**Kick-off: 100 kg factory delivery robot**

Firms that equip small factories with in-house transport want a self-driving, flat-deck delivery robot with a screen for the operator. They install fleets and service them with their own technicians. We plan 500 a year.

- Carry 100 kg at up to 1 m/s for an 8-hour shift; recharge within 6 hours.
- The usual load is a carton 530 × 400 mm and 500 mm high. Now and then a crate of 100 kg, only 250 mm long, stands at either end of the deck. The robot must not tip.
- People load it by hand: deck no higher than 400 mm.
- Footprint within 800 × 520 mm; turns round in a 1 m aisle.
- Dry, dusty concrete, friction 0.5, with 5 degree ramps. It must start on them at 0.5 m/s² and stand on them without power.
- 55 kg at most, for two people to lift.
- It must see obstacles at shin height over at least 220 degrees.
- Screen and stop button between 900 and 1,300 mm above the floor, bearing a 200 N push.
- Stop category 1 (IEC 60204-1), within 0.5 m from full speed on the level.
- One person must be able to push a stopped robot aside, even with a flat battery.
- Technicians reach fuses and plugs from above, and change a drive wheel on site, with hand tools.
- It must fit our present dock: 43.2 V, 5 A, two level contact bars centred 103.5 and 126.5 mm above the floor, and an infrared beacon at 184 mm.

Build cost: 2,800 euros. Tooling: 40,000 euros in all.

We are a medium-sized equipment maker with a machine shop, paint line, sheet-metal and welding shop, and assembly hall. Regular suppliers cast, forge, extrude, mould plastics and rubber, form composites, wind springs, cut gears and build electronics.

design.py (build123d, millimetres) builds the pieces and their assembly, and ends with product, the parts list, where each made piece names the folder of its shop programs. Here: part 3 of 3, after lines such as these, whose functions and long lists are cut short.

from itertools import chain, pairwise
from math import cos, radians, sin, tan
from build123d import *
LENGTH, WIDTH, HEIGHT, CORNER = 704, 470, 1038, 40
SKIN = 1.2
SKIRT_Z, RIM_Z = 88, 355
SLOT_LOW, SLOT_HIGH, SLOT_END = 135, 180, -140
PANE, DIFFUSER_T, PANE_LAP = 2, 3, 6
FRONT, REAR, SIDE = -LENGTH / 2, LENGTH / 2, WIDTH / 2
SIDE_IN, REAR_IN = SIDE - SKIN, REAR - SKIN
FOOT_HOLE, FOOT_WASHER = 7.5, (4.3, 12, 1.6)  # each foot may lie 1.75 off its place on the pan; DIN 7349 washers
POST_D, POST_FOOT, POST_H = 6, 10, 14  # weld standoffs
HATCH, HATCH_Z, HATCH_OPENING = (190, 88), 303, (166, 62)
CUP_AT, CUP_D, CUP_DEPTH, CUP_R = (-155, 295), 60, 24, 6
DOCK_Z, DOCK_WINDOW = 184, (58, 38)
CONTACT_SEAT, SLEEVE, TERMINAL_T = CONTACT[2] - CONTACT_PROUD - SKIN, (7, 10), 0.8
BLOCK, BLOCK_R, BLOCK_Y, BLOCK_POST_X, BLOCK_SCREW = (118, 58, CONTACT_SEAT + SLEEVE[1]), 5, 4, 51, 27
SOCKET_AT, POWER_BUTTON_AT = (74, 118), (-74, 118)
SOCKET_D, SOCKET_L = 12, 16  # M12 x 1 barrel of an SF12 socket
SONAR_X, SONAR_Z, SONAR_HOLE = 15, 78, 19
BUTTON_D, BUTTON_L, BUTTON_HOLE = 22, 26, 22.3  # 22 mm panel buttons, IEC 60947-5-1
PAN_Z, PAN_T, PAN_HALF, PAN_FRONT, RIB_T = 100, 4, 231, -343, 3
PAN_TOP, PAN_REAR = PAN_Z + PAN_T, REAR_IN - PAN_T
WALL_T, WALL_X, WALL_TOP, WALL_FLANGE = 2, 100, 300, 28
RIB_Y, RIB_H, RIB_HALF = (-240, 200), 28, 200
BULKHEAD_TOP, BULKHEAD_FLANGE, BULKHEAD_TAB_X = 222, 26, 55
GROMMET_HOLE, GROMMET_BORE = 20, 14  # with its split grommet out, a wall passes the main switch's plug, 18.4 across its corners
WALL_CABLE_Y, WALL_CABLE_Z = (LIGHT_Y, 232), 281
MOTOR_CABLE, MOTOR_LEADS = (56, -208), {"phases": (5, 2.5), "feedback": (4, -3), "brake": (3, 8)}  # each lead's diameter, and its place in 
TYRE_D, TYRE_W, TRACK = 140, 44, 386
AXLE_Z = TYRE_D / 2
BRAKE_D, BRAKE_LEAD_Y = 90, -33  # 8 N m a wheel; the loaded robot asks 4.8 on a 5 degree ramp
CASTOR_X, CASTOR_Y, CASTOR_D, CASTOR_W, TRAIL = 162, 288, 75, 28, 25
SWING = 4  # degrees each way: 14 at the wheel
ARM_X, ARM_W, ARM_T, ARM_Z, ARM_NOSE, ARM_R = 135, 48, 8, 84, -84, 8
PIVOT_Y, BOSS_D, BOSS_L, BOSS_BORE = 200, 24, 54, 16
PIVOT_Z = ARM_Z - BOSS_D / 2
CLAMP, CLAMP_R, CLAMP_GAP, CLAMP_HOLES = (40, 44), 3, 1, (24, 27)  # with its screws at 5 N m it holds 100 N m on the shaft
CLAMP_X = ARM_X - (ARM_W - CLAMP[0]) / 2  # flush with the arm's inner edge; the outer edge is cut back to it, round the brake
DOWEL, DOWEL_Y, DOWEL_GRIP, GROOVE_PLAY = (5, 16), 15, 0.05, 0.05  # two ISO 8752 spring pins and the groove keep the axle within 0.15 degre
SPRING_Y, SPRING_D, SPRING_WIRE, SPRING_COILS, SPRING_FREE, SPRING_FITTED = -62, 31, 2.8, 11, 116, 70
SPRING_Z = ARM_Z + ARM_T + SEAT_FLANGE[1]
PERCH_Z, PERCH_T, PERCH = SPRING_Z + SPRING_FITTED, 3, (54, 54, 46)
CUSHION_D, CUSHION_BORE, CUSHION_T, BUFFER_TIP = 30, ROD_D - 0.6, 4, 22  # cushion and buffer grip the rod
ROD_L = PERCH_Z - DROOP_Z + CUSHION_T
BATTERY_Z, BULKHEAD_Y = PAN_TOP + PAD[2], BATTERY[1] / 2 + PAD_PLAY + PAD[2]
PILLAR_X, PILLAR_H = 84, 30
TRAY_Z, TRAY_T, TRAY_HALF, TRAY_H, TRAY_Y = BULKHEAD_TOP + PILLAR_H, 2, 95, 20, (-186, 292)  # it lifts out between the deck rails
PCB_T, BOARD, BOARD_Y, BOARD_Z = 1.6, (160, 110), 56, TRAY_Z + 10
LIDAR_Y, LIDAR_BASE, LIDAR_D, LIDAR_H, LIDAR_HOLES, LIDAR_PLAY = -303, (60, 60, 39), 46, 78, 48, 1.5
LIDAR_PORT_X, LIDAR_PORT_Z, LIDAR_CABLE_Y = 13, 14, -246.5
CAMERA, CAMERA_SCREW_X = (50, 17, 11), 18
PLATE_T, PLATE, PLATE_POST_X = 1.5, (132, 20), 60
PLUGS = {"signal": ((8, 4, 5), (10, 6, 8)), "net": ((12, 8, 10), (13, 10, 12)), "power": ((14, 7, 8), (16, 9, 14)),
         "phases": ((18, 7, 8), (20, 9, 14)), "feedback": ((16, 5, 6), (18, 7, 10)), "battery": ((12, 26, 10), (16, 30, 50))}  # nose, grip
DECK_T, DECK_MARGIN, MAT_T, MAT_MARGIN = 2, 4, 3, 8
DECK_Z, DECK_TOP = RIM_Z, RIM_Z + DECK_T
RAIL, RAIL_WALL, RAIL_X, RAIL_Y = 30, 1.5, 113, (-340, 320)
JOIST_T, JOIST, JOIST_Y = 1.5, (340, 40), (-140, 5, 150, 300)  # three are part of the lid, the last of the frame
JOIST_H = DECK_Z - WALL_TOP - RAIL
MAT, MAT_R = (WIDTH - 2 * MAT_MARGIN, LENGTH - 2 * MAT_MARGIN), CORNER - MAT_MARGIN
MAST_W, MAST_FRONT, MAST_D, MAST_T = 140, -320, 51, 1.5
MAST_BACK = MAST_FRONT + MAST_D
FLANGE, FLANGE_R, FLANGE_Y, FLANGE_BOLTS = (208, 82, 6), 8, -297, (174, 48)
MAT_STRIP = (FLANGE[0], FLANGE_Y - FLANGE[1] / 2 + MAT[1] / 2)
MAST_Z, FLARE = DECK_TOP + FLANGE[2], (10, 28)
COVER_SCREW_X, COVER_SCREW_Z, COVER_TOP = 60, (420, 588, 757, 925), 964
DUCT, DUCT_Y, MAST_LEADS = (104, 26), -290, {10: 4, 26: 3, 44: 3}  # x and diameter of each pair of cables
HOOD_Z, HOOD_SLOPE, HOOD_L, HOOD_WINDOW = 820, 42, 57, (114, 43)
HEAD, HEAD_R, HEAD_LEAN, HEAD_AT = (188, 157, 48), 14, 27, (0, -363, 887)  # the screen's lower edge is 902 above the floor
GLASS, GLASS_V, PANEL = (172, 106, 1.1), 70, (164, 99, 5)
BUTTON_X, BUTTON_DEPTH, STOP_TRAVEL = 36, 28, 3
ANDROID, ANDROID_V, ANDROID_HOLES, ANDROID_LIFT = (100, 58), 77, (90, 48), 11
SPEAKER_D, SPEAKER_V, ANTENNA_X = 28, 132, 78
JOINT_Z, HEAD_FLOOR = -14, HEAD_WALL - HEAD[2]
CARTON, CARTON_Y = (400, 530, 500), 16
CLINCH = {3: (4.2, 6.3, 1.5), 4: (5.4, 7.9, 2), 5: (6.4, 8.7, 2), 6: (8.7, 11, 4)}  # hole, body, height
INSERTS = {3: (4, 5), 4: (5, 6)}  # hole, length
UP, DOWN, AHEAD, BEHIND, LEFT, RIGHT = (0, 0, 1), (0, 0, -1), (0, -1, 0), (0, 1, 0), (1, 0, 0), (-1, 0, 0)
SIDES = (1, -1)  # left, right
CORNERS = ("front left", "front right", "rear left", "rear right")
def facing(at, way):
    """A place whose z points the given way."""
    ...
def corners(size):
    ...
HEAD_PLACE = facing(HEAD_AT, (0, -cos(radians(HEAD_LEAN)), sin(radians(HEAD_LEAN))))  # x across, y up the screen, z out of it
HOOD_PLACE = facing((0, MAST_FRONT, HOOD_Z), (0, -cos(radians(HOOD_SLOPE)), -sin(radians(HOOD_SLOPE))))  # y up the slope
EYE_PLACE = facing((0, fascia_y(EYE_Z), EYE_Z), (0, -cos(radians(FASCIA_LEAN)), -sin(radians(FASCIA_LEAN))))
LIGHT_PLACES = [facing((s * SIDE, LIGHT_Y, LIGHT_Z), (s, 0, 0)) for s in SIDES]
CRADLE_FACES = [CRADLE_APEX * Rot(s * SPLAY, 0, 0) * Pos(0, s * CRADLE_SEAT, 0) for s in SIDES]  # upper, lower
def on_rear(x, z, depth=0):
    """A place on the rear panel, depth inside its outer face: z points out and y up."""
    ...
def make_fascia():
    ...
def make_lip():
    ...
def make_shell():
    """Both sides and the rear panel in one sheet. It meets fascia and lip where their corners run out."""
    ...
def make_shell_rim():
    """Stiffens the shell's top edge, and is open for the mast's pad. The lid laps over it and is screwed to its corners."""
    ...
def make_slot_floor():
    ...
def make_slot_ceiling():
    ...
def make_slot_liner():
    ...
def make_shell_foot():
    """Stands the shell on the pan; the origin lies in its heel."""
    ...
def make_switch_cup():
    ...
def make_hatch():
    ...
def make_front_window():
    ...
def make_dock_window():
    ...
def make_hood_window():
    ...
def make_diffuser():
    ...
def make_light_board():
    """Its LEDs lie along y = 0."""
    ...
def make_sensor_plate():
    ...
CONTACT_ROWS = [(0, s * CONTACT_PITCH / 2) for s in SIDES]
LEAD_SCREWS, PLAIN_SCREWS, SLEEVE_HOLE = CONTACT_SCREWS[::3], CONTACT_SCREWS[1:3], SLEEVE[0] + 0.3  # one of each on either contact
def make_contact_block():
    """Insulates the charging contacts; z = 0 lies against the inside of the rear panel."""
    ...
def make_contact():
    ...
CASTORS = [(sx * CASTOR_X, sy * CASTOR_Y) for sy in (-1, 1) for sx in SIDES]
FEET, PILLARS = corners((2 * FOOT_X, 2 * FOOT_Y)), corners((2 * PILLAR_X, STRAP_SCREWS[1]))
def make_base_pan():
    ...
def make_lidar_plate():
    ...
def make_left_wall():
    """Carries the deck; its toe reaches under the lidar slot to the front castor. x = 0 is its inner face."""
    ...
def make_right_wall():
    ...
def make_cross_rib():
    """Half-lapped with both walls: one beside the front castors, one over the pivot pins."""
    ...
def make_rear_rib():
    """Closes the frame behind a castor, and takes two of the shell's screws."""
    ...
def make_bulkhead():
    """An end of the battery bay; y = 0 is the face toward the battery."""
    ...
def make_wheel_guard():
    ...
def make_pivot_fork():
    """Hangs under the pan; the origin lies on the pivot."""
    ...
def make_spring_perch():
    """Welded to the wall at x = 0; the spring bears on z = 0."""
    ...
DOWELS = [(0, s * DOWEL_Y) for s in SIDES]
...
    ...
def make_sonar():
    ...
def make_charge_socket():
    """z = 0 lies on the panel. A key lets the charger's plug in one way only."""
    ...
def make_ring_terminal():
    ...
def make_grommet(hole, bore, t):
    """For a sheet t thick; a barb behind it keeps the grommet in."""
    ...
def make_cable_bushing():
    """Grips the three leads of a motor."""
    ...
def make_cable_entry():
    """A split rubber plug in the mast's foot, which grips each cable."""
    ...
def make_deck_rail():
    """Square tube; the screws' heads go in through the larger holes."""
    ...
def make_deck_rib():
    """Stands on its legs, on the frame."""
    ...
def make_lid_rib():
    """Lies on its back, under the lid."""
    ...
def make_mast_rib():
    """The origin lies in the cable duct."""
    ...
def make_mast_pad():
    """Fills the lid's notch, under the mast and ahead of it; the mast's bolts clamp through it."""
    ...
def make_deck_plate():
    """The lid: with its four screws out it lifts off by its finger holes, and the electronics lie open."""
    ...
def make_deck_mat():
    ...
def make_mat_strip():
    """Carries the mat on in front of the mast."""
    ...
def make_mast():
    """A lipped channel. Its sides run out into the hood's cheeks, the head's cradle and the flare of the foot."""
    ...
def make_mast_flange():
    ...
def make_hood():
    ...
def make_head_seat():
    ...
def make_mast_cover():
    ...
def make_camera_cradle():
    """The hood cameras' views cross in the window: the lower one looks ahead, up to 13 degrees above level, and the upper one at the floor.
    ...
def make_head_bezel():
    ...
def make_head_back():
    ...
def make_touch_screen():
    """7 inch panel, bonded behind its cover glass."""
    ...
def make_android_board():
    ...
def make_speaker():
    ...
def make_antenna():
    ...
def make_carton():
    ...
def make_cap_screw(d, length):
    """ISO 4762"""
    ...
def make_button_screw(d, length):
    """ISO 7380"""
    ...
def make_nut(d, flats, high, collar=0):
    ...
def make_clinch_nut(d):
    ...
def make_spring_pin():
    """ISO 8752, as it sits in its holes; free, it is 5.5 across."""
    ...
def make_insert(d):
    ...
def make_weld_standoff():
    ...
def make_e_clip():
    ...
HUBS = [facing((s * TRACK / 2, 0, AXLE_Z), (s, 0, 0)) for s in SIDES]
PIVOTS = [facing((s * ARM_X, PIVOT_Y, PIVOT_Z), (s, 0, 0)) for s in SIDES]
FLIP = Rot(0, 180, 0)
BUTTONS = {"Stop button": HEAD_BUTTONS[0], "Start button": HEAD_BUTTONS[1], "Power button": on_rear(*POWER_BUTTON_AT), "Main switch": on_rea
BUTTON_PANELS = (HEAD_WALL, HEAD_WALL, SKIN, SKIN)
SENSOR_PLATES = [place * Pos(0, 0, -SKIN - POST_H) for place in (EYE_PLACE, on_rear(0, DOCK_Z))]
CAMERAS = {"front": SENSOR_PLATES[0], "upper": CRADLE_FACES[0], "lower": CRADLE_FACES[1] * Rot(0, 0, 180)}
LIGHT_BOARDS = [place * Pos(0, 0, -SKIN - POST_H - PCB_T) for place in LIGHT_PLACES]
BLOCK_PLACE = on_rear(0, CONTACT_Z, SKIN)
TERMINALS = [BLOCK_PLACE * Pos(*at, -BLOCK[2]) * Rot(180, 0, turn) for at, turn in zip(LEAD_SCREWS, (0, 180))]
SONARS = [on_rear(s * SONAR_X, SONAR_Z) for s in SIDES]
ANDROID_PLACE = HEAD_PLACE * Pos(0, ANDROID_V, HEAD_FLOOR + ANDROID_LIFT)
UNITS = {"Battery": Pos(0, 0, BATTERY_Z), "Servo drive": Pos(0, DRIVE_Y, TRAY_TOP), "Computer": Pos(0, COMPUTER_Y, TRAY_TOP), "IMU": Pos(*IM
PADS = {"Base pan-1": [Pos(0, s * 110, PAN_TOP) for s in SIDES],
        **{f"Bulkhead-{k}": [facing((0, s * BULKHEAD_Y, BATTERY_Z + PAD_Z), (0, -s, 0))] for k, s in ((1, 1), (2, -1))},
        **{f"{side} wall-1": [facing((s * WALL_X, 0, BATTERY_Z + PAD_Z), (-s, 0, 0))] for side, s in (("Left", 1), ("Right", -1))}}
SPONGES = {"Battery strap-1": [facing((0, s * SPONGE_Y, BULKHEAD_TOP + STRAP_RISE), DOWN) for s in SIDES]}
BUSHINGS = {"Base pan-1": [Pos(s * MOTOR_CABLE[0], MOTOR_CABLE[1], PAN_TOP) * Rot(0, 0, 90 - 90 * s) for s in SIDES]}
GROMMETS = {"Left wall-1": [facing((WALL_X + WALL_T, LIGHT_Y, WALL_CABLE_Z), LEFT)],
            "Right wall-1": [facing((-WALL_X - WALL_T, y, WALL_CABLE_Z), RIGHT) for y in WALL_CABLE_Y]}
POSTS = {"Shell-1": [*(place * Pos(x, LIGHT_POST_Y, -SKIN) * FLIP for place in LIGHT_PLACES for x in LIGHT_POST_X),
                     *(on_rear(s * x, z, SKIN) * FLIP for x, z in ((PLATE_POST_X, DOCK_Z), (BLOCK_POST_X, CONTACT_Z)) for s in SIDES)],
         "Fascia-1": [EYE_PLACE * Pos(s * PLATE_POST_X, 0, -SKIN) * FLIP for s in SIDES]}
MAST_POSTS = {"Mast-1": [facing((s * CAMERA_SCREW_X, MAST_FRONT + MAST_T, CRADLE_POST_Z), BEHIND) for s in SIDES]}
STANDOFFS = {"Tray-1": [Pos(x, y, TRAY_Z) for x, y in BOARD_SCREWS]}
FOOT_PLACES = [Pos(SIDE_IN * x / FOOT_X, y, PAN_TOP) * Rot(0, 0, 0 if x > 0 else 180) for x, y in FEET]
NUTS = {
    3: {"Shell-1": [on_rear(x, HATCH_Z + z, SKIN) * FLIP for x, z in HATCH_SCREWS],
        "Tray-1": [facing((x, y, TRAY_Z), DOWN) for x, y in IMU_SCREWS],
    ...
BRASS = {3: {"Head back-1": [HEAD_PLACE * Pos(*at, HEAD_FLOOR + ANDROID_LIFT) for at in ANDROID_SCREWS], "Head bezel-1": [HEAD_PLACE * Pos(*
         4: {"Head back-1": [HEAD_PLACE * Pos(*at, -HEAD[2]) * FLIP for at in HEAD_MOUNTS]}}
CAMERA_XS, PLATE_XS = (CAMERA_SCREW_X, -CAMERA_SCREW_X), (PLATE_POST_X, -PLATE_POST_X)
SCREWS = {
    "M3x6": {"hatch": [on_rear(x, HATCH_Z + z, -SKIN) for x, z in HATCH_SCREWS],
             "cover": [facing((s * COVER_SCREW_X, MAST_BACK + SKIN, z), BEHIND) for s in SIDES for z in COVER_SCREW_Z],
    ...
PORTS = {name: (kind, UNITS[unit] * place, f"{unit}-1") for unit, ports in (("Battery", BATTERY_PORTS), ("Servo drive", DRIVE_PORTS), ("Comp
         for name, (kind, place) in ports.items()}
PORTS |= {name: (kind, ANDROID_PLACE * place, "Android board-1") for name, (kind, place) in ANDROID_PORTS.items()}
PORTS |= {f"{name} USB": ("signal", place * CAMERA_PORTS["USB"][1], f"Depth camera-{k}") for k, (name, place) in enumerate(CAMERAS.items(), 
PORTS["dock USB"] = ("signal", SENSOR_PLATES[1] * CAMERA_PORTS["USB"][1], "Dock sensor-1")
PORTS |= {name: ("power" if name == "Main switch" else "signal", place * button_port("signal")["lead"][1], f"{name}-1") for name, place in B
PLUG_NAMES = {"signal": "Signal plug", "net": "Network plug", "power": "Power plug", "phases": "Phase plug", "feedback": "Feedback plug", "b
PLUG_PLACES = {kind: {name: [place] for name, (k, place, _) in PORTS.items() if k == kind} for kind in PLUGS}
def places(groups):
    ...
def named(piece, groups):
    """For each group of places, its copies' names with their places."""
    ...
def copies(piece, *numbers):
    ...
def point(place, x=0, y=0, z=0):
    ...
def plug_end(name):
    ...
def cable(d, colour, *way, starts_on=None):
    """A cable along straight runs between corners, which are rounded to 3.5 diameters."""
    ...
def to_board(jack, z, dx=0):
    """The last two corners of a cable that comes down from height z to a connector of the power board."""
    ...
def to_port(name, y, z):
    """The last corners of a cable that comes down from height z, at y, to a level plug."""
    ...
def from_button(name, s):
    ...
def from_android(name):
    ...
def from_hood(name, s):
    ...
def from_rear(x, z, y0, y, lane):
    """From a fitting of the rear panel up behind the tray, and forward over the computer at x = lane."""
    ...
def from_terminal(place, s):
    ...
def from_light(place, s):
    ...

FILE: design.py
def motor_lead(side, s, kind, colour):
    """From the hollow shaft in a loop under the pan, and up ahead of the battery to the drive."""
    (d, off), end = MOTOR_LEADS[kind], plug_end(f"{side} {kind}")
    x, y = s * (MOTOR_CABLE[0] + off), MOTOR_CABLE[1]
    return cable(d, colour, (s * (TRACK / 2 + SHAFT_END), -off, AXLE_Z), (x, -off, AXLE_Z), (x, y, AXLE_Z), (x, y, PAN_TOP + 40), (end[0], y, BULKHEAD_TOP), (end[0], y, end[2]), end, starts_on=f"{side} arm")


def brake_lead(side, s):
    """From the back of the magnet, beside the motor's leads through the pan, and over the drive to the power board."""
    (d, off), top = MOTOR_LEADS["brake"], LOW - 6
    x, y = s * (MOTOR_CABLE[0] + off), MOTOR_CABLE[1]
    return cable(d, "orange", (s * (TRACK / 2 + CLAMP_FACE + 1), BRAKE_LEAD_Y, AXLE_Z), (x, BRAKE_LEAD_Y, AXLE_Z), (x, y, AXLE_Z), (x, y, top), *to_board(f"{side} brake", top), starts_on=f"{side} arm")


def switch_lead():
    (x, y, z), through = plug_end("Main switch"), WALL_CABLE_Y[1]
    return cable(4, "red", (x, y, z), (x, y - 20, z), (x, through, WALL_CABLE_Z), (-86, through, WALL_CABLE_Z), (-86, 190, LOW), (-40, 160, LOW), *to_board("main switch", LOW))


def battery_lead(s, colour):
    (x, y, z), top = plug_end("battery"), MID if s < 0 else HIGH
    return cable(4, colour, (x + s * 3.6, y - 6, z), (x + s * 3.6, y - 6, top), *to_board("battery", top, s * 3.6))


def drive_lead(s, colour):
    (x, y, z), top = plug_end("drive power"), 314
    return cable(4, colour, *reversed(to_board("drive", top, s * 3.6)), (x + s * 3.6, -32, top), (x + s * 3.6, -32, z), (x + s * 3.6, y, z))


LOW, MID, HIGH = 300, 310, 321  # the harness runs in three layers over the tray
GAP_Y = 128  # between the power board and the computer

def harness():
    front, dock, imu = (plug_end(n) for n in ("front USB", "dock USB", "IMU"))
    bms = point(PORTS["battery"][1], 0, 8, PLUGS["battery"][1][2])
    lidar = {n: plug_end(f"lidar {n}") for n in ("power", "data")}
    return [
        *(motor_lead(side, s, kind, colour) for side, s in (("left", 1), ("right", -1)) for kind, colour in (("phases", "black"), ("feedback", "grey"))),
        brake_lead("left", 1), brake_lead("right", -1),
        battery_lead(1, "red"), battery_lead(-1, "black"), cable(3, "grey", bms, (*bms[:2], MID), *to_port("battery data", bms[1], MID)),
        switch_lead(), drive_lead(1, "red"), drive_lead(-1, "black"),
        cable(3, "yellow", *reversed(to_port("drive stop", -40, LOW + 5)), *to_board("drive stop", LOW + 5)),
        cable(3, "grey", *reversed(to_port("drive CAN", -40, LOW)), *to_port("computer CAN", GAP_Y + 10, LOW)),
        cable(3, "grey", imu, (*imu[:2], MID), *to_port("computer IMU", GAP_Y, MID)),
        cable(4, "red", *reversed(to_board("computer", LOW)), *to_port("computer power", GAP_Y, LOW)),
        cable(3, "grey", *reversed(to_board("serial", MID - 5)), *to_port("serial", GAP_Y + 6, MID - 5)),
        cable(3, "red", lidar["power"], (-LIDAR_PORT_X, LIDAR_CABLE_Y, lidar["power"][2]), (-LIDAR_PORT_X, LIDAR_CABLE_Y, LOW), *to_board("lidar", LOW)),
        cable(4, "blue", lidar["data"], (LIDAR_PORT_X, LIDAR_CABLE_Y, lidar["data"][2]), (LIDAR_PORT_X, LIDAR_CABLE_Y, MID), *to_port("computer lidar", GAP_Y, MID)),
        cable(4, "red", *from_android("head power"), *to_board("head", HIGH)),
        cable(4, "blue", *from_android("head data"), *to_port("computer head", GAP_Y + 6, HIGH)),
        cable(3, "yellow", *from_button("Stop button", -1), (-26, -60, MID), *to_board("stop", MID)),
        cable(3, "green", *from_button("Start button", 1), *to_board("start", HIGH)),
        cable(3, "black", *from_hood("upper USB", 1), *to_port("upper camera", GAP_Y + 10, HIGH)),
        cable(3, "black", *from_hood("lower USB", -1), *to_port("lower camera", GAP_Y + 10, HIGH)),
        cable(3, "black", front, (44, *front[1:]), point(EYE_PLACE, 44, 40, -SKIN - POST_H + CAMERA[2] / 2), (36, -240, MID), *to_port("front camera", GAP_Y, MID)),
        cable(3, "black", dock, (-44, *dock[1:]), (-44, dock[1], plug_end("dock sensor")[2]), plug_end("dock sensor")),
        cable(3, "black", *from_terminal(TERMINALS[0], -1), *to_board("contacts", MID, -2.5)),
        cable(3, "red", *from_terminal(TERMINALS[1], 1), *to_board("contacts", MID + 5, 2.5)),
        cable(4, "red", *from_rear(*SOCKET_AT, REAR - SOCKET_L, 316, 66), (20, 150, HIGH), *to_board("socket", HIGH)),
        cable(3, "grey", *from_rear(*POWER_BUTTON_AT, plug_end("Power button")[1], 304, -66), (10, 150, MID + 6), *to_board("power button", MID + 6)),
        cable(3, "grey", *from_rear(SONAR_X, SONAR_Z, REAR - 20, 316, 86), *to_board("left sonar", MID)),
        cable(3, "grey", *from_rear(-SONAR_X, SONAR_Z, REAR - 20, 316, 76), *to_board("right sonar", MID)),
        cable(3, "white", *from_light(LIGHT_BOARDS[0], 1), *to_board("left light", LOW)),
        cable(3, "white", *from_light(LIGHT_BOARDS[1], -1), (-20, 30, MID - 5), *to_board("right light", MID - 5)),
        cable(1.5, "orange", point(HEAD_PLACE, 10, 76, -GLASS[2] - PANEL[2]), point(ANDROID_PLACE, 10, -1, PCB_T)),
        cable(1.5, "black", *(point(HEAD_PLACE, 0, v, HEAD_FLOOR + z) for v, z in ((SPEAKER_V, 7), (SPEAKER_V, 22), (100, 22), (100, ANDROID_LIFT + PCB_T)))),
        *(cable(1.1, "black", *(point(HEAD_PLACE, s * x, ANDROID_V + 12, HEAD_FLOOR + z) for x, z in ((ANTENNA_X, 0.6), (ANTENNA_X, 24), (40, 24), (40, ANDROID_LIFT + PCB_T)))) for s in SIDES)]


# ================================================================ order of assembly
def way_of(place):
    return [round(c, 4) for c in Plane(place).z_dir]


def put(names, way=None, travel=60):
    step = {"put": [names] if isinstance(names, str) else list(names)}
    return step | {"from": way_of(way) if isinstance(way, Location) else list(way), "travel": travel} if way else step


def drive_in(group, travel=20):
    """Steps that bring each copy in along its own axis."""
    ways = {}
    for name, place in group.items():
        ways.setdefault(tuple(way_of(place)), []).append(name)
    return [put(names, way, travel) for way, names in ways.items()]


def group(name, *steps):
    return {"group": name, "steps": list(chain(*([s] if isinstance(s, dict) else s for s in steps)))}


if __name__ == "__main__":
    screw = {size: (make_cap_screw if size == "M6x40" else make_button_screw)(*map(int, size[1:].split("x"))) for size in SCREWS}
    clinch, insert, plug = {d: make_clinch_nut(d) for d in CLINCH}, {d: make_insert(d) for d in INSERTS}, {kind: make_plug(kind) for kind in PLUGS}
    button_body = make_button_body()

    def each(piece, at):
        return [place * piece for place in at]

    def rods(z):
        return [Pos(s * ARM_X, SPRING_Y, z) for s in SIDES]

    assembly = Compound(children=[
        Pos(0, 0, PAN_Z) * make_base_pan(),  # Base pan-1
        Pos(WALL_X, 0, 0) * make_left_wall(),  # Left wall-1
        Pos(-WALL_X, 0, 0) * make_right_wall(),  # Right wall-1
        *each(make_cross_rib(), [facing((0, y + RIB_T / 2, PAN_TOP), AHEAD) for y in RIB_Y]),  # Cross rib
        *each(make_rear_rib(), [facing((WALL_X, REAR_IN, SKIRT_Z + 1), AHEAD), on_rear(-WALL_X, SKIRT_Z + 1, SKIN + PAN_T)]),  # Rear rib
        *each(make_bulkhead(), [Rot(0, 0, turn) * Pos(0, BULKHEAD_Y, PAN_TOP) for turn in (0, 180)]),  # Bulkhead
        *each(make_wheel_guard(), [Pos(s * TRACK / 2, 0, PAN_TOP) for s in SIDES]),  # Wheel guard
        *each(make_pivot_fork(), [Pos(s * ARM_X, PIVOT_Y, PIVOT_Z) for s in SIDES]),  # Pivot fork
        *each(make_spring_perch(), [Pos(s * (WALL_X + WALL_T), SPRING_Y, PERCH_Z) * Rot(0, 0, 90 - 90 * s) for s in SIDES]),  # Spring perch

        Pos(ARM_X, 0, ARM_Z) * make_left_swing_arm(),  # Left swing arm-1
        Pos(-ARM_X, 0, ARM_Z) * make_right_swing_arm(),  # Right swing arm-1
        *each(make_spring_pin(), [Pos(s * CLAMP_X + x, y, ARM_Z + ARM_T - DOWEL[1]) for s in SIDES for x, y in DOWELS]),  # Spring pin
        *each(make_pivot_boss(), PIVOTS),  # Pivot boss
        *each(make_pivot_bush(), [place * turn * Pos(0, 0, -BOSS_L / 2) for place in PIVOTS for turn in (Location(), FLIP)]),  # Pivot bush
        *each(make_pivot_pin(), PIVOTS),  # Pivot pin
        *each(make_e_clip(), [place * turn * Pos(0, 0, GROOVE_Z + 0.05) * Rot(0, 0, 90) for place in PIVOTS for turn in (Location(), FLIP)]),  # E-clip
        *each(make_shaft_saddle(), [facing((s * CLAMP_X, 0, AXLE_Z + CLAMP_GAP / 2), DOWN) for s in SIDES]),  # Shaft saddle
        *each(make_shaft_cap(), [Pos(s * CLAMP_X, 0, AXLE_Z - CLAMP_GAP / 2) for s in SIDES]),  # Shaft cap
        *each(make_spring_seat(), rods(ARM_Z + ARM_T)),  # Spring seat
        *each(make_spring(), rods(SPRING_Z)),  # Spring
        *each(make_guide_rod(), rods(PERCH_Z)),  # Guide rod
        *each(make_bump_buffer(), rods(PERCH_Z)),  # Bump buffer
        *each(make_droop_cushion(), rods(PERCH_Z - ROD_L)),  # Droop cushion
        *each(make_ring(8.4, CUSHION_D, 2), rods(PERCH_Z - ROD_L - 2)),  # Stop washer
        *each(make_nut(8, 13, 6.8, 2.4), [*rods(PERCH_Z + PERCH_T), *(place * FLIP for place in rods(PERCH_Z - ROD_L - 2))]),  # Locknut M8

        *each(make_motor_shaft(), HUBS),  # Motor shaft
        *each(make_motor_stator(), HUBS),  # Motor stator
        *each(make_motor_winding(), HUBS),  # Motor winding
        *each(make_motor_encoder(), HUBS),  # Motor encoder
        *each(make_bearing_inner(), [hub * Pos(0, 0, z) for hub in HUBS for z in BEARING_Z]),  # Motor bearing inner ring
        *each(make_bearing_outer(), [hub * Pos(0, 0, z) for hub in HUBS for z in BEARING_Z]),  # Motor bearing outer ring
        *each(make_motor_magnets(), HUBS),  # Motor rotor
        *each(make_motor_code_ring(), HUBS),  # Motor code ring
        *each(make_motor_hub(), HUBS),  # Motor hub
        *each(make_motor_cover(), HUBS),  # Motor cover
        *each(make_motor_seal(), HUBS),  # Motor seal
        *each(make_tyre(), HUBS),  # Tyre
        *each(make_brake_magnet(), HUBS),  # Brake magnet
        *each(make_brake_coil(), HUBS),  # Brake coil
        *each(make_brake_armature(), HUBS),  # Brake armature
        *each(make_brake_disc(), HUBS),  # Brake disc
        *each(make_brake_end_plate(), HUBS),  # Brake end plate
        *each(make_castor_plate(), [Pos(x, y) for x, y in CASTORS]),  # Castor plate
        *each(make_castor_fork(), [Pos(x, y) for x, y in CASTORS]),  # Castor fork
        *each(make_castor_wheel(), [facing((x, y - TRAIL, CASTOR_D / 2), LEFT) for x, y in CASTORS]),  # Castor wheel

        UNITS["Battery"] * make_battery(),  # Battery-1
        *each(make_battery_pad(), places(PADS)),  # Battery pad
        Pos(0, 0, BULKHEAD_TOP) * make_battery_strap(),  # Battery strap-1
        *each(make_sponge_pad(), places(SPONGES)),  # Sponge pad
        *each(make_tray_pillar(), [Pos(x, y, BULKHEAD_TOP) for x, y in PILLARS]),  # Tray pillar
        Pos(0, 0, TRAY_Z) * make_tray(),  # Tray-1
        Pos(0, BOARD_Y, BOARD_Z) * make_power_board(),  # Power board-1
        UNITS["Servo drive"] * make_servo_drive(),  # Servo drive-1
        UNITS["Computer"] * make_computer(),  # Computer-1
        UNITS["IMU"] * make_imu(),  # IMU-1
        UNITS["Lidar"] * make_lidar(),  # Lidar-1
        Pos(0, 0, PAN_Z - RIB_T) * make_lidar_plate(),  # Lidar plate-1

        Location() * make_shell(),  # Shell-1
        Pos(0, 0, RIM_Z) * make_shell_rim(),  # Shell rim-1
        Location() * make_fascia(),  # Fascia-1
        Location() * make_lip(),  # Lip-1
        Pos(0, 0, SLOT_LOW - SKIN) * make_slot_floor(),  # Slot floor-1
        Pos(0, 0, SLOT_HIGH) * make_slot_ceiling(),  # Slot ceiling-1
        Pos(0, 0, SLOT_LOW - SKIN) * make_slot_liner(),  # Slot liner-1
        *each(make_shell_foot(), FOOT_PLACES),  # Shell foot
        *each(make_ring(*FOOT_WASHER), [Pos(x, y, PAN_Z - FOOT_WASHER[2]) for x, y in FEET]),  # Foot washer
        on_rear(*CUP_AT, SKIN + CUP_DEPTH) * make_switch_cup(),  # Switch cup-1
        on_rear(0, HATCH_Z) * make_hatch(),  # Hatch-1
        EYE_PLACE * Pos(0, 0, -SKIN - PANE) * make_front_window(),  # Front window-1
        on_rear(0, DOCK_Z, SKIN + PANE) * make_dock_window(),  # Dock window-1
        *each(make_diffuser(), [place * Pos(0, 0, -SKIN - DIFFUSER_T) for place in LIGHT_PLACES]),  # Diffuser
        *each(make_light_board(), LIGHT_BOARDS),  # Light board
        *each(make_sensor_plate(), [place * Pos(0, 0, -PLATE_T) for place in SENSOR_PLATES]),  # Sensor plate
        *each(make_camera(), CAMERAS.values()),  # Depth camera
        SENSOR_PLATES[1] * make_dock_sensor(),  # Dock sensor-1
        BLOCK_PLACE * make_contact_block(),  # Contact block-1
        *each(make_contact(), [BLOCK_PLACE * Pos(*at, -CONTACT_SEAT) for at in CONTACT_ROWS]),  # Charging contact
        *each(make_ring(4.3, *SLEEVE), [BLOCK_PLACE * Pos(*at, -BLOCK[2]) for at in LEAD_SCREWS]),  # Contact sleeve
        *each(make_ring_terminal(), TERMINALS),  # Ring terminal
        *each(make_sonar_sleeve(), SONARS),  # Sonar sleeve
        *each(make_sonar(), SONARS),  # Sonar
        on_rear(*SOCKET_AT) * make_charge_socket(),  # Charge socket-1
        on_rear(*SOCKET_AT, SKIN) * FLIP * make_nut(SOCKET_D, 15, 3),  # Socket nut-1
        BUTTONS["Power button"] * button_body,  # Power button-1
        BUTTONS["Power button"] * make_button_cap(3),  # Power button cap-1
        BUTTONS["Main switch"] * make_button_body("power"),  # Main switch-1
        BUTTONS["Main switch"] * make_mushroom(16),  # Main switch knob-1

        *each(make_deck_rail(), [Pos(s * RAIL_X, 0, WALL_TOP + RAIL / 2) for s in SIDES]),  # Deck rail
        Pos(0, JOIST_Y[-1], DECK_Z) * make_deck_rib(),  # Deck rib-1
        *each(make_lid_rib(), [Pos(0, y, DECK_Z - JOIST_H) * FLIP for y in JOIST_Y[:-1]]),  # Lid rib
        Pos(0, DUCT_Y, DECK_Z) * make_mast_rib(),  # Mast rib-1
        Pos(0, 0, DECK_Z) * make_mast_pad(),  # Mast pad-1
        Pos(0, 0, DECK_Z) * make_deck_plate(),  # Deck plate-1
        Pos(0, 0, DECK_TOP) * make_deck_mat(),  # Deck mat-1
        Pos(0, (MAT_STRIP[1] - MAT[1]) / 2, DECK_TOP) * make_mat_strip(),  # Mat strip-1

        Location() * make_mast(),  # Mast-1
        Pos(0, FLANGE_Y, DECK_TOP) * make_mast_flange(),  # Mast flange-1
        Location() * make_hood(),  # Hood-1
        HEAD_PLACE * Pos(0, 0, -HEAD[2]) * make_head_seat(),  # Head seat-1
        Plane((0, MAST_BACK, COVER_TOP), RIGHT, BEHIND).location * make_mast_cover(),  # Mast cover-1
        HOOD_PLACE * Pos(0, HOOD_L / 2, -MAST_T - PANE) * make_hood_window(),  # Hood window-1
        Location() * make_camera_cradle(),  # Camera cradle-1
        HEAD_PLACE * make_head_back(),  # Head back-1
        HEAD_PLACE * make_head_bezel(),  # Head bezel-1
        HEAD_PLACE * Pos(0, GLASS_V) * make_touch_screen(),  # Touch screen-1
        ANDROID_PLACE * make_android_board(),  # Android board-1
        HEAD_PLACE * Pos(0, SPEAKER_V, HEAD_FLOOR) * make_speaker(),  # Speaker-1
        *each(make_antenna(), [HEAD_PLACE * Pos(s * ANTENNA_X, ANDROID_V, HEAD_FLOOR) for s in SIDES]),  # Antenna
        BUTTONS["Stop button"] * button_body,  # Stop button-1
        BUTTONS["Stop button"] * make_mushroom(21),  # Stop button cap-1
        BUTTONS["Start button"] * button_body,  # Start button-1
        BUTTONS["Start button"] * make_button_cap(14),  # Start button cap-1

        *each(make_nut(BUTTON_D, 25, 3), [place * Pos(0, 0, -t) * FLIP for place, t in zip(BUTTONS.values(), BUTTON_PANELS)]),  # Panel nut
        *each(plug["signal"], places(PLUG_PLACES["signal"])),  # Signal plug
        *each(plug["net"], places(PLUG_PLACES["net"])),  # Network plug
        *each(plug["power"], places(PLUG_PLACES["power"])),  # Power plug
        *each(plug["phases"], places(PLUG_PLACES["phases"])),  # Phase plug
        *each(plug["feedback"], places(PLUG_PLACES["feedback"])),  # Feedback plug
        PORTS["battery"][1] * plug["battery"],  # Battery plug-1
        *each(make_grommet(GROMMET_HOLE, GROMMET_BORE, WALL_T), places(GROMMETS)),  # Grommet
        *each(make_cable_bushing(), places(BUSHINGS)),  # Cable bushing
        Pos(0, DUCT_Y, MAST_Z) * make_cable_entry(),  # Cable entry-1
        *each(make_weld_standoff(), places(POSTS)),  # Weld standoff
        *each(make_weld_standoff(), places(MAST_POSTS)),  # Steel standoff
        *each(make_ring(3, CLINCH[3][0], BOARD_Z - TRAY_Z), places(STANDOFFS)),  # Board standoff
        *each(clinch[3], places(NUTS[3])),  # Clinch nut M3
        *each(clinch[4], places(NUTS[4])),  # Clinch nut M4
        *each(clinch[5], places(NUTS[5])),  # Clinch nut M5
        *each(clinch[6], places(NUTS[6])),  # Clinch nut M6
        *each(insert[3], places(BRASS[3])),  # Insert M3
        *each(insert[4], places(BRASS[4])),  # Insert M4
        *each(screw["M3x6"], places(SCREWS["M3x6"])),  # Screw M3x6
        *each(screw["M3x8"], places(SCREWS["M3x8"])),  # Screw M3x8
        *each(screw["M4x6"], places(SCREWS["M4x6"])),  # Screw M4x6
        *each(screw["M4x8"], places(SCREWS["M4x8"])),  # Screw M4x8
        *each(screw["M4x10"], places(SCREWS["M4x10"])),  # Screw M4x10
        *each(screw["M4x16"], places(SCREWS["M4x16"])),  # Screw M4x16
        *each(screw["M5x8"], places(SCREWS["M5x8"])),  # Screw M5x8
        *each(screw["M6x10"], places(SCREWS["M6x10"])),  # Screw M6x10
        *each(screw["M6x12"], places(SCREWS["M6x12"])),  # Screw M6x12
        *each(screw["M6x16"], places(SCREWS["M6x16"])),  # Screw M6x16
        *each(screw["M6x40"], places(SCREWS["M6x40"])),  # Screw M6x40
        Pos(0, CARTON_Y, DECK_TOP + MAT_T) * make_carton(),  # Carton-1
    ])

    # ------------------------------------------------------------ pieces
    WHITE, GREY, DC01, S235 = "white paint", "dark grey paint", "steel DC01", "mild steel S235"
    MOTOR = "5.5 inch hub servo motor 36 V 200 W, with 4096-line encoder, Hall sensors, thermistor and spring-applied brake 8 N m, 24 V, 15 W to open and 4 W to stay open"
    CASTOR = "swivel plate castor 75 x 28, 100 high, 60 kg, double ball race"
    STOP = "emergency stop button 22 mm, latching, twist to release, 2 NC contacts 24 V 3 A"
    START, POWER = "green push button 22 mm, 24 V 1 A", "blue lit push button 22 mm, 24 V 1 A"
    MAIN = "latching push-pull switch 22 mm, 48 V DC 5 A"

    def made(names, material, finish):
        return {name: {"folder": name.lower().replace(" ", "_"), "material": material, "finish": finish} for name in names}

    def bought(name, finish, grams, **more):
        return {"bought": name, "finish": finish, "grams": grams, **more}

    def tapped(d, pitch, holes, z0, z1, male=False):
        return [{"male": male, "d": d, "pitch": pitch, "from": [x, y, z0], "to": [x, y, z1]} for x, y in holes]

    barrel, camera_holes = tapped(BUTTON_D, 1, [(0, 0)], 0, -14, male=True), tapped(3, 0.5, [(x, 0) for x in CAMERA_XS], 0, 6)
    pieces = {
        **made(["Base pan", "Left wall", "Right wall", "Cross rib", "Rear rib", "Bulkhead", "Wheel guard", "Pivot fork", "Spring perch", "Pivot boss", "Lidar plate"], S235, GREY),
        **made(["Left swing arm", "Right swing arm"], "structural steel S355", GREY),
        **made(["Shell", "Shell rim", "Fascia", "Lip", "Slot floor", "Slot ceiling", "Slot liner", "Shell foot", "Switch cup", "Hatch", "Deck plate", "Lid rib"], "aluminium 5052-H32", WHITE),
        **made(["Mast", "Hood", "Head seat", "Mast cover"], DC01, WHITE),
        **made(["Deck rail", "Deck rib", "Mast rib", "Mast pad", "Mast flange"], S235, WHITE),
        **made(["Battery strap", "Sensor plate", "Camera cradle"], DC01, "zinc steel"),
        **made(["Pivot bush"], "phosphor bronze", "phosphor bronze"),
        **made(["Pivot pin"], "steel C45", "blackened steel"),
        **made(["Guide rod"], "free-cutting steel 11SMnPb30", "zinc steel"),
        **made(["Spring"], "spring steel", "blackened steel"),
        **made(["Shaft saddle", "Shaft cap"], "aluminium 6061-T6", "aluminium"),
        **made(["Tray"], "aluminium 5052-H32", "aluminium"),
        **made(["Spring seat", "Contact block"], "acetal (POM)", "white plastic"),
        **made(["Charging contact"], "brass C360", "nickel"),
        **made(["Head back", "Head bezel"], "ABS", "white plastic"),
        **made(["Front window", "Dock window", "Hood window"], "acrylic", "#26262a plastic"),  # black to the eye, clear to infrared
        **made(["Diffuser"], "acrylic", "#8fe4fa plastic"),
        **made(["Deck mat", "Mat strip"], "rubber NBR", "#3a3a3c rubber"),
        **made(["Battery pad", "Droop cushion"], "rubber NBR", "black rubber"),
        **made(["Sponge pad"], "foam", "black rubber"),
        **made(["Power board", "Light board"], "FR4", "green plastic"),
        "Motor shaft": bought(MOTOR, "steel", 160), "Motor stator": bought(MOTOR, "steel", 640), "Motor winding": bought(MOTOR, "copper", 380),
        "Motor encoder": bought(MOTOR, "green plastic", 8), "Motor code ring": bought(MOTOR, "black plastic", 8), "Motor rotor": bought(MOTOR, "steel", 260),
        "Motor bearing inner ring": bought(MOTOR, "steel", 14), "Motor bearing outer ring": bought(MOTOR, "steel", 25),
        "Motor hub": bought(MOTOR, "#38383a paint", 650), "Motor cover": bought(MOTOR, "#38383a paint", 330),
        "Motor seal": bought(MOTOR, "black rubber", 2, material="rubber NBR"), "Tyre": bought(MOTOR, "#303032 rubber", 240, material="rubber NR"),
        "Brake magnet": bought(MOTOR, "blackened steel", 330), "Brake coil": bought(MOTOR, "copper", 90), "Brake armature": bought(MOTOR, "blackened steel", 140),
        "Brake disc": bought(MOTOR, "#5a4a3a plastic", 20), "Brake end plate": bought(MOTOR, "blackened steel", 70),
        "Castor plate": bought(CASTOR, "blackened steel", 160), "Castor fork": bought(CASTOR, "blackened steel", 170), "Castor wheel": bought(CASTOR, "#303032 plastic", 130),
        "Bump buffer": bought("hollow rubber buffer 24 x 12 x 45", "black rubber", 15, material="rubber NR"),
        "Stop washer": bought("mudguard washer 8.4 x 30 x 2", "zinc steel", 10, material="steel"),
        "Spring pin": bought("slotted spring pin 5 x 16, ISO 8752", "blackened steel", 2, material="spring steel"),
        "Foot washer": bought("thick washer 4.3 x 12 x 1.6", "zinc steel", 1, material="steel"),
        "Battery": bought("LiFePO4 battery pack 38.4 V 25 Ah, with BMS protection, thermistor and RS-485 charge gauge", "#2a5caa paint", 9000),
        "Servo drive": bought("two-channel hub servo drive 24-48 V, 15 A rated and 30 A peak a channel, CAN, encoder, Hall and quick-stop inputs, alarm output", "black paint", 450),
        "Computer": bought("fanless x86 navigation computer 24 V 25 W", "aluminium", 850),
        "IMU": bought("six-axis inertial sensor, USB 5 V", "#c0281e paint", 20),

        "Lidar": bought("single-line lidar 905 nm, 270 deg, 25 m, 12 V 3 W, Ethernet", "black plastic", 170, threads=tapped(3, 0.5, corners((LIDAR_HOLES, LIDAR_HOLES)), 0, 7)),
        "Depth camera": bought("3D depth camera 79 x 63 deg, USB 5 V 2 W", "black plastic", 25, threads=camera_holes),
        "Dock sensor": bought("infrared dock sensor, USB 5 V 1 W", "black plastic", 20, threads=camera_holes),
        "Sonar": bought("ultrasonic sensor 40 kHz 5 V, with lead", "black plastic", 8),
        "Sonar sleeve": bought("rubber sleeve for an ultrasonic sensor", "light grey rubber", 2, material="silicone"),
        "Touch screen": bought("7 inch touch screen 1024 x 600, 3 W", "black plastic", 190),
        "Android board": bought("Android mainboard 12 V 8 W, with radio, microphone and amplifier", "green plastic", 80),
        "Speaker": bought("speaker 28 mm, 8 ohm 2 W", "black plastic", 8),
        "Antenna": bought("self-adhesive flexible antenna 2.4 and 5 GHz", "black plastic", 1),
        "Stop button": bought(STOP, "black plastic", 20, threads=barrel), "Stop button cap": bought(STOP, "#e02020 plastic", 6),
        "Start button": bought(START, "stainless steel", 20, threads=barrel), "Start button cap": bought(START, "#30a040 plastic", 3),
        "Power button": bought(POWER, "stainless steel", 20, threads=barrel), "Power button cap": bought(POWER, "#3060e0 plastic", 2),
        "Main switch": bought(MAIN, "stainless steel", 30, threads=barrel), "Main switch knob": bought(MAIN, "#901c24 plastic", 6),
        "Panel nut": bought("panel nut M22 x 1", "nickel", 4, threads=tapped(BUTTON_D, 1, [(0, 0)], 0, 3)),
        "Charge socket": bought("SF12 keyed panel socket, 2 poles, 250 V 13 A", "black plastic", 8, threads=tapped(SOCKET_D, 1, [(0, 0)], 0, -10, male=True)),
        "Socket nut": bought("panel nut M12 x 1", "nickel", 2, threads=tapped(SOCKET_D, 1, [(0, 0)], 0, 3)),
        "Signal plug": bought("keyed signal plug (USB-C or JST), 3 A", "black plastic", 2),
        "Network plug": bought("RJ45 plug", "blue plastic", 3),
        "Power plug": bought("keyed power plug, 2 poles, 60 V 30 A", "yellow plastic", 6),
        "Phase plug": bought("keyed phase plug, 3 poles, 60 V 30 A", "yellow plastic", 8),
        "Feedback plug": bought("keyed signal plug, 12 poles, 1 A", "white plastic", 2),
        "Battery plug": bought("keyed battery plug, 2 poles 60 V 50 A and 4 signal poles", "black plastic", 30),
        "Ring terminal": bought("ring terminal M4, 1.5 mm2", "tin", 1, material="copper"),
        "Contact sleeve": bought("brass spacer 7 x 4.3 x 10", "brass", 2, material="brass C360"),
        "Tray pillar": bought("hexagon spacer M4 x 30, male and female", "zinc steel", 9, material="steel", threads=tapped(4, 0.7, [(0, 0)], 0, -6, male=True) + tapped(4, 0.7, [(0, 0)], PILLAR_H, PILLAR_H - 10)),
        "Grommet": bought("split snap-in grommet, hole 20, bore 14", "black plastic", 1, material="PA6"),
        "Cable bushing": bought("split snap-in strain relief, hole 25, for cables 5, 4 and 3", "black plastic", 2, material="PA6"),
        "Cable entry": bought("split cable entry for six cables, slot 104 x 26", "black rubber", 25, material="TPE"),
        "Steel standoff": bought("stud-welding standoff M3 x 14", WHITE, 3, material="mild steel S235", threads=tapped(3, 0.5, [(0, 0)], POST_H, 4)),
        "Weld standoff": bought("aluminium stud-welding standoff M3 x 14", WHITE, 1, material="aluminium 5052-H32", threads=tapped(3, 0.5, [(0, 0)], POST_H, 4)),
        "Board standoff": {"bought": "STANDOFF M3x10"}, "E-clip": {"bought": "DIN6799 9"}, "Locknut M8": {"bought": "ISO7040 M8"},
        **{f"Clinch nut M{d}": {"bought": f"CLINCH M{d}"} for d in CLINCH},
        **{f"Insert M{d}": {"bought": f"INSERT M{d}x{length}"} for d, (_, length) in INSERTS.items()},
        **{f"Screw {size}": {"bought": f"{'ISO4762' if size == 'M6x40' else 'ISO7380'} {size}", "finish": "zinc steel"} for size in SCREWS},
        "Carton": bought("carton 400 x 530 x 500", "#b9a46e paint", 1000, material="card", prop=True)}

    # ------------------------------------------------------------ joins
    screws = {size: named(f"Screw {size}", groups) for size, groups in SCREWS.items()}
    pressed = [*(named(f"Clinch nut M{d}", NUTS[d]) for d in NUTS), *(named(f"Insert M{d}", BRASS[d]) for d in BRASS), named("Board standoff", STANDOFFS)]
    plugs = {name: copy for kind in PLUGS for name, copy in named(PLUG_NAMES[kind], PLUG_PLACES[kind]).items()}
    posts, grommets = named("Weld standoff", POSTS) | named("Steel standoff", MAST_POSTS), named("Grommet", GROMMETS) | named("Cable bushing", BUSHINGS)
    pads = named("Battery pad", PADS) | named("Sponge pad", SPONGES)
    WALLS, ARMS, LID_RIBS, BOTH = ["Left wall-1", "Right wall-1"], ["Left swing arm-1", "Right swing arm-1"], copies("Lid rib", 1, 2, 3), (1, 2)

    def joined(how, host, *others):
        return [[other, host, how] for other in others]

    def all_joined(how, by_host):
        return [[host, name, how] for host, names in by_host.items() for name in names]

    joins = [
        # frame, swing arms and deck frame: MAG stitch welds; the lid's are TIG
        *joined("weld", "Base pan-1", *WALLS, *(name for piece in ("Cross rib", "Rear rib", "Bulkhead", "Wheel guard", "Pivot fork") for name in copies(piece, *BOTH))),
        *(j for k, wall in enumerate(WALLS, 1) for j in joined("weld", wall, *copies("Bulkhead", *BOTH), *copies("Cross rib", *BOTH), f"Rear rib-{k}", f"Spring perch-{k}")),
        *([f"Pivot boss-{k}", arm, "weld"] for k, arm in enumerate(ARMS, 1)),
        *(j for k in BOTH for j in joined("weld", f"Deck rail-{k}", "Mast rib-1", "Deck rib-1")), ["Mast pad-1", "Mast rib-1", "weld"], *joined("weld", "Deck plate-1", *LID_RIBS),
        # shell and mast: TIG seams, ground flush; the rim and the feet are stitched from inside, and the standoffs stud welded
        *joined("weld", "Shell-1", "Fascia-1", "Lip-1", "Slot floor-1", "Slot ceiling-1", "Slot liner-1", "Switch cup-1", *copies("Shell foot", 1, 2, 3, 4)),
        *joined("weld", "Slot floor-1", "Lip-1", "Slot liner-1"), *joined("weld", "Slot ceiling-1", "Fascia-1", "Slot liner-1"), *joined("weld", "Shell rim-1", "Shell-1", "Fascia-1"),
        *joined("weld", "Mast-1", "Mast flange-1", "Hood-1", "Head seat-1"), *all_joined("weld", posts),
        *(j for by_host in pressed for j in all_joined("press", by_host)),  # the brass inserts are knurled and melted in
        *all_joined("snap", grommets), ["Cable entry-1", "Mast flange-1", "press"],
        *([name, PORTS[port][2], "press"] for port, copy in plugs.items() for name in copy),  # plugs hold by their latches or sprung contacts
        *(j for k in BOTH for j in (*joined("press", f"Pivot boss-{k}", *copies("Pivot bush", 2 * k - 1, 2 * k)), *joined("press", f"Guide rod-{k}", f"Bump buffer-{k}", f"Droop cushion-{k}"),
                                    [f"Sonar sleeve-{k}", "Shell-1", "press"], [f"Sonar-{k}", f"Sonar sleeve-{k}", "press"])),
        # self-adhesive backs and double-sided acrylic tape, whose thickness is left out
        *all_joined("glue", pads), *joined("glue", "Shell-1", "Dock window-1", *copies("Diffuser", *BOTH)), ["Front window-1", "Fascia-1", "glue"], ["Hood window-1", "Hood-1", "glue"],
        ["Deck mat-1", "Deck plate-1", "glue"], ["Mat strip-1", "Mast pad-1", "glue"],
        ["Touch screen-1", "Head bezel-1", "glue"], *joined("glue", "Head back-1", "Speaker-1", *copies("Antenna", *BOTH)),
        *(j for k, arm in enumerate(ARMS, 1) for host in (arm, f"Shaft saddle-{k}") for j in joined("press", host, *copies("Spring pin", 2 * k - 1, 2 * k))),
        # the lid's ribs hand the load to the rails; its screws only keep it down
        *(j for k in BOTH for j in joined("rests", f"Deck rail-{k}", *LID_RIBS)), ["Carton-1", "Deck mat-1", "rests"]]

    # ------------------------------------------------------------ bodies and joints
    def stator_parts(k):
        return [*(f"Motor {part}-{k}" for part in ("shaft", "stator", "winding", "encoder")), *(f"Brake {part}-{k}" for part in ("magnet", "coil", "armature", "end plate")),
                *copies("Motor bearing inner ring", 2 * k - 1, 2 * k)]

    def rotor_parts(k):
        return [*(f"Motor {part}-{k}" for part in ("rotor", "code ring", "hub", "cover", "seal")), f"Tyre-{k}", f"Brake disc-{k}", *copies("Motor bearing outer ring", 2 * k - 1, 2 * k)]

    bodies, joints, stops, springs = {"chassis": ["Base pan-1"]}, [], [], []
    for k, side, s in ((1, "left", 1), (2, "right", -1)):
        bodies[f"{side} arm"] = [ARMS[k - 1], f"Pivot boss-{k}", f"Spring seat-{k}", *copies("Pivot bush", 2 * k - 1, 2 * k), *copies("Spring pin", 2 * k - 1, 2 * k), f"Shaft saddle-{k}", f"Shaft cap-{k}",
                                 *screws["M6x40"][side], *stator_parts(k), f"Castor plate-{k + 2}", *screws["M6x12"][f"rear {side}"]]
        bodies[f"{side} wheel"] = rotor_parts(k)
        joints += [{"name": f"{side} suspension", "type": "hinge", "on": "chassis", "moves": f"{side} arm", "at": [s * ARM_X, PIVOT_Y, PIVOT_Z], "axis": RIGHT, "range": [-SWING, SWING]},
                   {"name": f"{side} drive", "type": "hinge", "on": f"{side} arm", "moves": f"{side} wheel", "at": [s * TRACK / 2, 0, AXLE_Z], "axis": LEFT}]
        stops += [{"joint": f"{side} suspension", "at": SWING, "between": [f"Spring seat-{k}", f"Bump buffer-{k}"]}, {"joint": f"{side} suspension", "at": -SWING, "between": [ARMS[k - 1], f"Droop cushion-{k}"]}]
        springs.append({"copy": f"Spring-{k}", "from": [f"{side} arm", [s * ARM_X, SPRING_Y, SPRING_Z]], "to": ["chassis", [s * ARM_X, SPRING_Y, PERCH_Z]]})
    for k, (corner, carrier, (x, y)) in enumerate(zip(CORNERS, ("chassis", "chassis", "left arm", "right arm"), CASTORS), 1):
        bodies |= {f"{corner} fork": [f"Castor fork-{k}"], f"{corner} roller": [f"Castor wheel-{k}"]}
        joints += [{"name": f"{corner} swivel", "type": "hinge", "on": carrier, "moves": f"{corner} fork", "at": [x, y, CROWN_Z], "axis": UP},
                   {"name": f"{corner} castor", "type": "hinge", "on": f"{corner} fork", "moves": f"{corner} roller", "at": [x, y - TRAIL, CASTOR_D / 2], "axis": LEFT}]

    bodies["stop mushroom"] = ["Stop button cap-1"]
    joints.append({"name": "stop button", "type": "slide", "on": "chassis", "moves": "stop mushroom", "at": point(BUTTONS["Stop button"]), "axis": way_of(BUTTONS["Stop button"] * FLIP),
                   "range": [0, STOP_TRAVEL], "holds_by": ["Stop button-1", "Stop button cap-1"]})

    # ------------------------------------------------------------ order
    def fitted(host):
        """Its nuts, standoffs and inserts are pressed in."""
        return [step for by_host in pressed for step in drive_in(by_host.get(host, {}), 12)]

    def prepared(host):
        return group(host.lower(), put(host), fitted(host))

    def screwed(size, *keys, travel=20):
        return [step for key in keys for step in drive_in(screws[size][key], travel)]

    def plugged(*ports):
        return [step for port in ports for step in drive_in(plugs[port], PLUGS[PORTS[port][0]][0][2] + 1)]

    def button(name, cap, nut):
        return [put([f"{name}-1", f"{name} {cap}-1"], BUTTONS[name], 40), put(f"Panel nut-{nut}", BUTTONS[name] * FLIP, BUTTON_L + 1), *plugged(name)]

    def castor(k):
        return [put([f"Castor {part}-{k}" for part in ("plate", "fork", "wheel")], DOWN), *screwed("M6x12", CORNERS[k - 1], travel=110)]

    def suspension(k, side, s):
        out, bushes, clips = (s, 0, 0), copies("Pivot bush", 2 * k - 1, 2 * k), copies("E-clip", 2 * k - 1, 2 * k)
        return [group(f"{side} swing arm", put(ARMS[k - 1]), put(f"Pivot boss-{k}", DOWN), put(bushes[0], (-s, 0, 0)), put(bushes[1], out), put(f"Spring seat-{k}", UP),
                      put(f"Shaft saddle-{k}", DOWN), put(copies("Spring pin", 2 * k - 1, 2 * k), UP, 20),
                      put(stator_parts(k) + rotor_parts(k), DOWN, 120), put(f"Shaft cap-{k}", DOWN), screwed("M6x40", side, travel=45), castor(k + 2)),
                put(f"Guide rod-{k}", DOWN, 100), put(f"Locknut M8-{k}", UP, 20), put(f"Bump buffer-{k}", DOWN, 140), put(f"Spring-{k}", DOWN, 140),
                put(f"@{side} swing arm", DOWN, 160), put(f"Pivot pin-{k}", out, 90), put(clips, DOWN, 25),
                put(f"Droop cushion-{k}", DOWN, 25), put(f"Stop washer-{k}", DOWN, 25), put(f"Locknut M8-{k + 2}", DOWN, 25)]

    FOOTS = copies("Shell foot", 1, 2, 3, 4)
    order = [
        put("Base pan-1"), *fitted("Base pan-1"), put(copies("Cross rib", *BOTH), UP),
        *(prepared(host) for host in (*WALLS, *copies("Bulkhead", *BOTH))),
        put("@left wall-1", UP), put("@right wall-1", UP), put("@bulkhead-1", UP, 210), put("@bulkhead-2", UP, 210),
        put(copies("Rear rib", *BOTH), BEHIND), put("Spring perch-1", LEFT), put("Spring perch-2", RIGHT), put(copies("Wheel guard", *BOTH), UP), put(copies("Pivot fork", *BOTH), DOWN),
        *castor(1), *castor(2), *suspension(1, "left", 1), *suspension(2, "right", -1),
        *(step for names in grommets.values() for step in drive_in(names, 10)),  # the motors' plugs go up through the pan before its bushings close round their leads
        *(step for host, names in pads.items() if host != "Battery strap-1" for step in drive_in(names, 10)), put("Battery-1", UP, 200),
        group("strap", put("Battery strap-1"), drive_in(pads["Battery strap-1"])), put("@strap", UP, 100), *screwed("M5x8", "strap"), put(copies("Tray pillar", 1, 2, 3, 4), UP, 90),
        group("electronics", put("Tray-1"), fitted("Tray-1"), put(["Servo drive-1", "Computer-1", "IMU-1", "Power board-1"], UP),
              screwed("M4x8", "units"), screwed("M3x8", "units"), screwed("M3x6", "power board"), plugged(*DRIVE_PORTS, *sorted(COMPUTER_PORTS, key=lambda port: plug_end(port)[2]), *IMU_PORTS)),
        group("shell", put("Shell-1"), fitted("Shell-1"), *(prepared(foot) for foot in FOOTS), *(put(f"@{foot.lower()}", DOWN) for foot in FOOTS), put("Switch cup-1", AHEAD),
              put("Slot liner-1", UP, 230), put("Slot floor-1", AHEAD, 200), put("Slot ceiling-1", AHEAD, 200), put("Lip-1", AHEAD), put("Fascia-1", AHEAD), prepared("Shell rim-1"), put("@shell rim-1", UP),
              drive_in(posts["Shell-1"] | posts["Fascia-1"]),
              put("Front window-1", EYE_PLACE * FLIP, 30), put("Dock window-1", AHEAD, 30), put("Diffuser-1", RIGHT, 80), put("Diffuser-2", LEFT, 80),
              put("Light board-1", RIGHT, 80), put("Light board-2", LEFT, 80), screwed("M3x8", "light 1", "light 2"),
              group("front camera", put("Sensor plate-1"), put("Depth camera-1", EYE_PLACE), screwed("M3x6", "front camera"), plugged("front USB")),
              group("dock sensor", put("Sensor plate-2"), put("Dock sensor-1", BEHIND), screwed("M3x6", "dock sensor"), plugged("dock USB")),
              put("@front camera", EYE_PLACE * FLIP, 30), put("@dock sensor", AHEAD, 30), screwed("M3x8", "plate 1", "plate 2"),
              group("contacts", put("Contact block-1"), put(copies("Charging contact", *BOTH), BEHIND), put(copies("Contact sleeve", *BOTH), AHEAD), put(copies("Ring terminal", *BOTH), AHEAD), screwed("M4x16", "contacts")),
              put("@contacts", AHEAD, 30), screwed("M3x8", "block"), screwed("M4x10", "block"),
              put(copies("Sonar sleeve", *BOTH), BEHIND), put(copies("Sonar", *BOTH), BEHIND), put("Charge socket-1", BEHIND), put("Socket nut-1", AHEAD, 20),
              button("Power button", "cap", 3), button("Main switch", "knob", 4)),
        put("@shell", UP, 260), *screwed("M4x6", "rear"), put(copies("Foot washer", 1, 2, 3, 4), DOWN, 20), *screwed("M4x10", "feet"),
        group("lidar", put("Lidar plate-1"), put("Lidar-1", UP), screwed("M3x8", "lidar"), plugged(*LIDAR_PORTS)), put("@lidar", DOWN, 140), *screwed("M4x10", "lidar plate", travel=100),
        group("deck frame", prepared("Mast rib-1"), put("@mast rib-1"), put("Mast pad-1", UP), put(copies("Deck rail", *BOTH), DOWN), put("Deck rib-1", UP)),
        put("@deck frame", UP, 80), *screwed("M6x10", "rails", travel=70),
        group("mast", put("Mast-1"), fitted("Mast-1"), put("Mast flange-1", DOWN), put("Hood-1", AHEAD), put("Head seat-1", HEAD_PLACE), drive_in(posts["Mast-1"], 60),
              {"put": ["Hood window-1"], "path": [[0, 8, 0], [0, 0, 20], [0, 0, 120]]},
              group("hood cameras", put("Camera cradle-1"), put("Depth camera-2", CRADLE_FACES[0]), put("Depth camera-3", CRADLE_FACES[1]),
                    screwed("M3x6", "upper camera", "lower camera"), plugged("upper USB", "lower USB")),
              put("@hood cameras", BEHIND, 100), screwed("M3x8", "cradle", travel=50),
              group("head", put("Head back-1"), fitted("Head back-1"), button("Stop button", "cap", 1), button("Start button", "cap", 2),
                    put(["Speaker-1", *copies("Antenna", *BOTH), "Android board-1"], HEAD_PLACE), screwed("M3x6", "android", travel=40), plugged(*ANDROID_PORTS),
                    group("bezel", put("Head bezel-1"), fitted("Head bezel-1"), put("Touch screen-1", HEAD_PLACE)), put("@bezel", HEAD_PLACE), screwed("M3x8", "head", travel=45)),
              put("@head", HEAD_PLACE), screwed("M4x8", "head", travel=60)),
        put("@mast", UP), *screwed("M6x16", "mast"), put("Mat strip-1", AHEAD),
        {"put": ["Cable entry-1"], "path": [[0, 0, 12], [0, 120, 0]]}, put("Mast cover-1", BEHIND), *screwed("M3x6", "cover"),
        # the tray and the lid go in last, and come out again with all else in place
        {"put": ["@electronics"], "path": [[0, -14, 12], [0, 0, 130]]}, *screwed("M4x8", "tray", travel=120), *plugged(*BATTERY_PORTS),
        group("lid", put("Deck plate-1"), put(LID_RIBS, DOWN), put("Deck mat-1", UP)), {"put": ["@lid"], "path": [[0, 0, 50], [0, 750, 0]]}, *screwed("M5x8", "deck"),
        put("Hatch-1", BEHIND), *screwed("M3x6", "hatch"), put("Carton-1", UP)]

    def swivels(angle):
        return {f"{corner} swivel": angle for corner in CORNERS}

    product = {
        "name": "100 kg factory delivery robot",
        "yearly": 500,
        "pieces": pieces,
        "bodies": bodies,
        "joins": joins,
        "joints": joints,
        "stops": stops,
        "springs": springs,
        "drives": [{"joint": f"{side} drive", "by": [f"Motor stator-{k}", f"Motor rotor-{k}"], "rated": 6, "peak": 15, "speed": 820, "brake": True} for k, side in ((1, "left"), (2, "right"))],
        "rolls": {"along": AHEAD, "wheels": [["left drive", "Tyre-1"], ["right drive", "Tyre-2"], *([f"{corner} castor", f"Castor wheel-{k}"] for k, corner in enumerate(CORNERS, 1))]},
        "tools": [{"on": "Deck mat-1", "at": [0, CARTON_Y, DECK_TOP + MAT_T], "payload_kg": 100}],
        "carries": [{"on": ["Deck mat-1"], "newtons": 981}],
        # Rails:  38.4 V, 25 A: battery > its one keyed plug > fuse > power board. All fuses are rated 58 V.
        #         Charged at 43.2 V, 5 A, from contacts or socket: each has diodes of its own ahead of the charge fuse, so that neither makes the other live.
        #         38.4 V, 20 A peak by the drive's current limit: stop relay (200 V DC, 20 A) > servo drive > a phase lead to each hub motor. Its feedback lead brings back encoder, Hall sensors and thermistor.
        #         Behind a 5 A fuse and the main switch, 3.5 A at most: 24 V, 3 A: computer, both brakes (a lead each from the power board) and a spare outlet of 0.5 A.
        #         12 V, 2 A: head, lidar, lights and relay coils.   5 V, 0.5 A: board controller and sonars.
        # Stop:   category 1. One NC contact of the stop button opens the drive's quick-stop input: the motors brake from 1 m/s in 0.8 s and 0.4 m.
        #         The other starts a timer on the power board, which drops the stop relay and cuts the brakes' current after 1.2 s, whatever the software does. The controller reads that contact and the drive's voltage.
        # Brakes: their springs close them on any loss of current (stop, main switch, blown fuse, battery cut-off, broken lead) and on the drive's alarm, which comes by its quick-stop lead.
        #         Together they hold 229 N; the loaded robot pulls 137 N on a 5 degree ramp. To push the robot, latch the stop and hold the start button: the brakes open, and the drive stays off.
        # Data:   the computer has the drive on CAN, the battery's charge gauge on RS-485, lidar and head on Ethernet, three cameras, dock sensor and IMU on USB (5 V), and the power board on a serial line.
        #         Start button, power button and both sonars go to the power board; screen, speaker and antennas to the Android board. There is no fan.
        # Cables: they are tied into looms, and end in plugs on the boards; ties and those plugs are not drawn
        "cables": harness(),
        "order": order,
        "show": [{"move": {"roll": -500}, "seconds": 1.5},
                 {"move": swivels(180), "seconds": 0.8},
                 {"move": {"roll": 900}, "seconds": 2.6},
                 {"move": {"stop button": STOP_TRAVEL}, "seconds": 0.6},
                 {"light": True, "seconds": 0.5}],
        "spec": {"size": [WIDTH, LENGTH, HEIGHT], "grams": 55000, "volts": 38.4, "watts": 120, "run_hours": 8,
                 "loads": [{"on": "Head back-1", "newtons": 200, "way": AHEAD}]}}
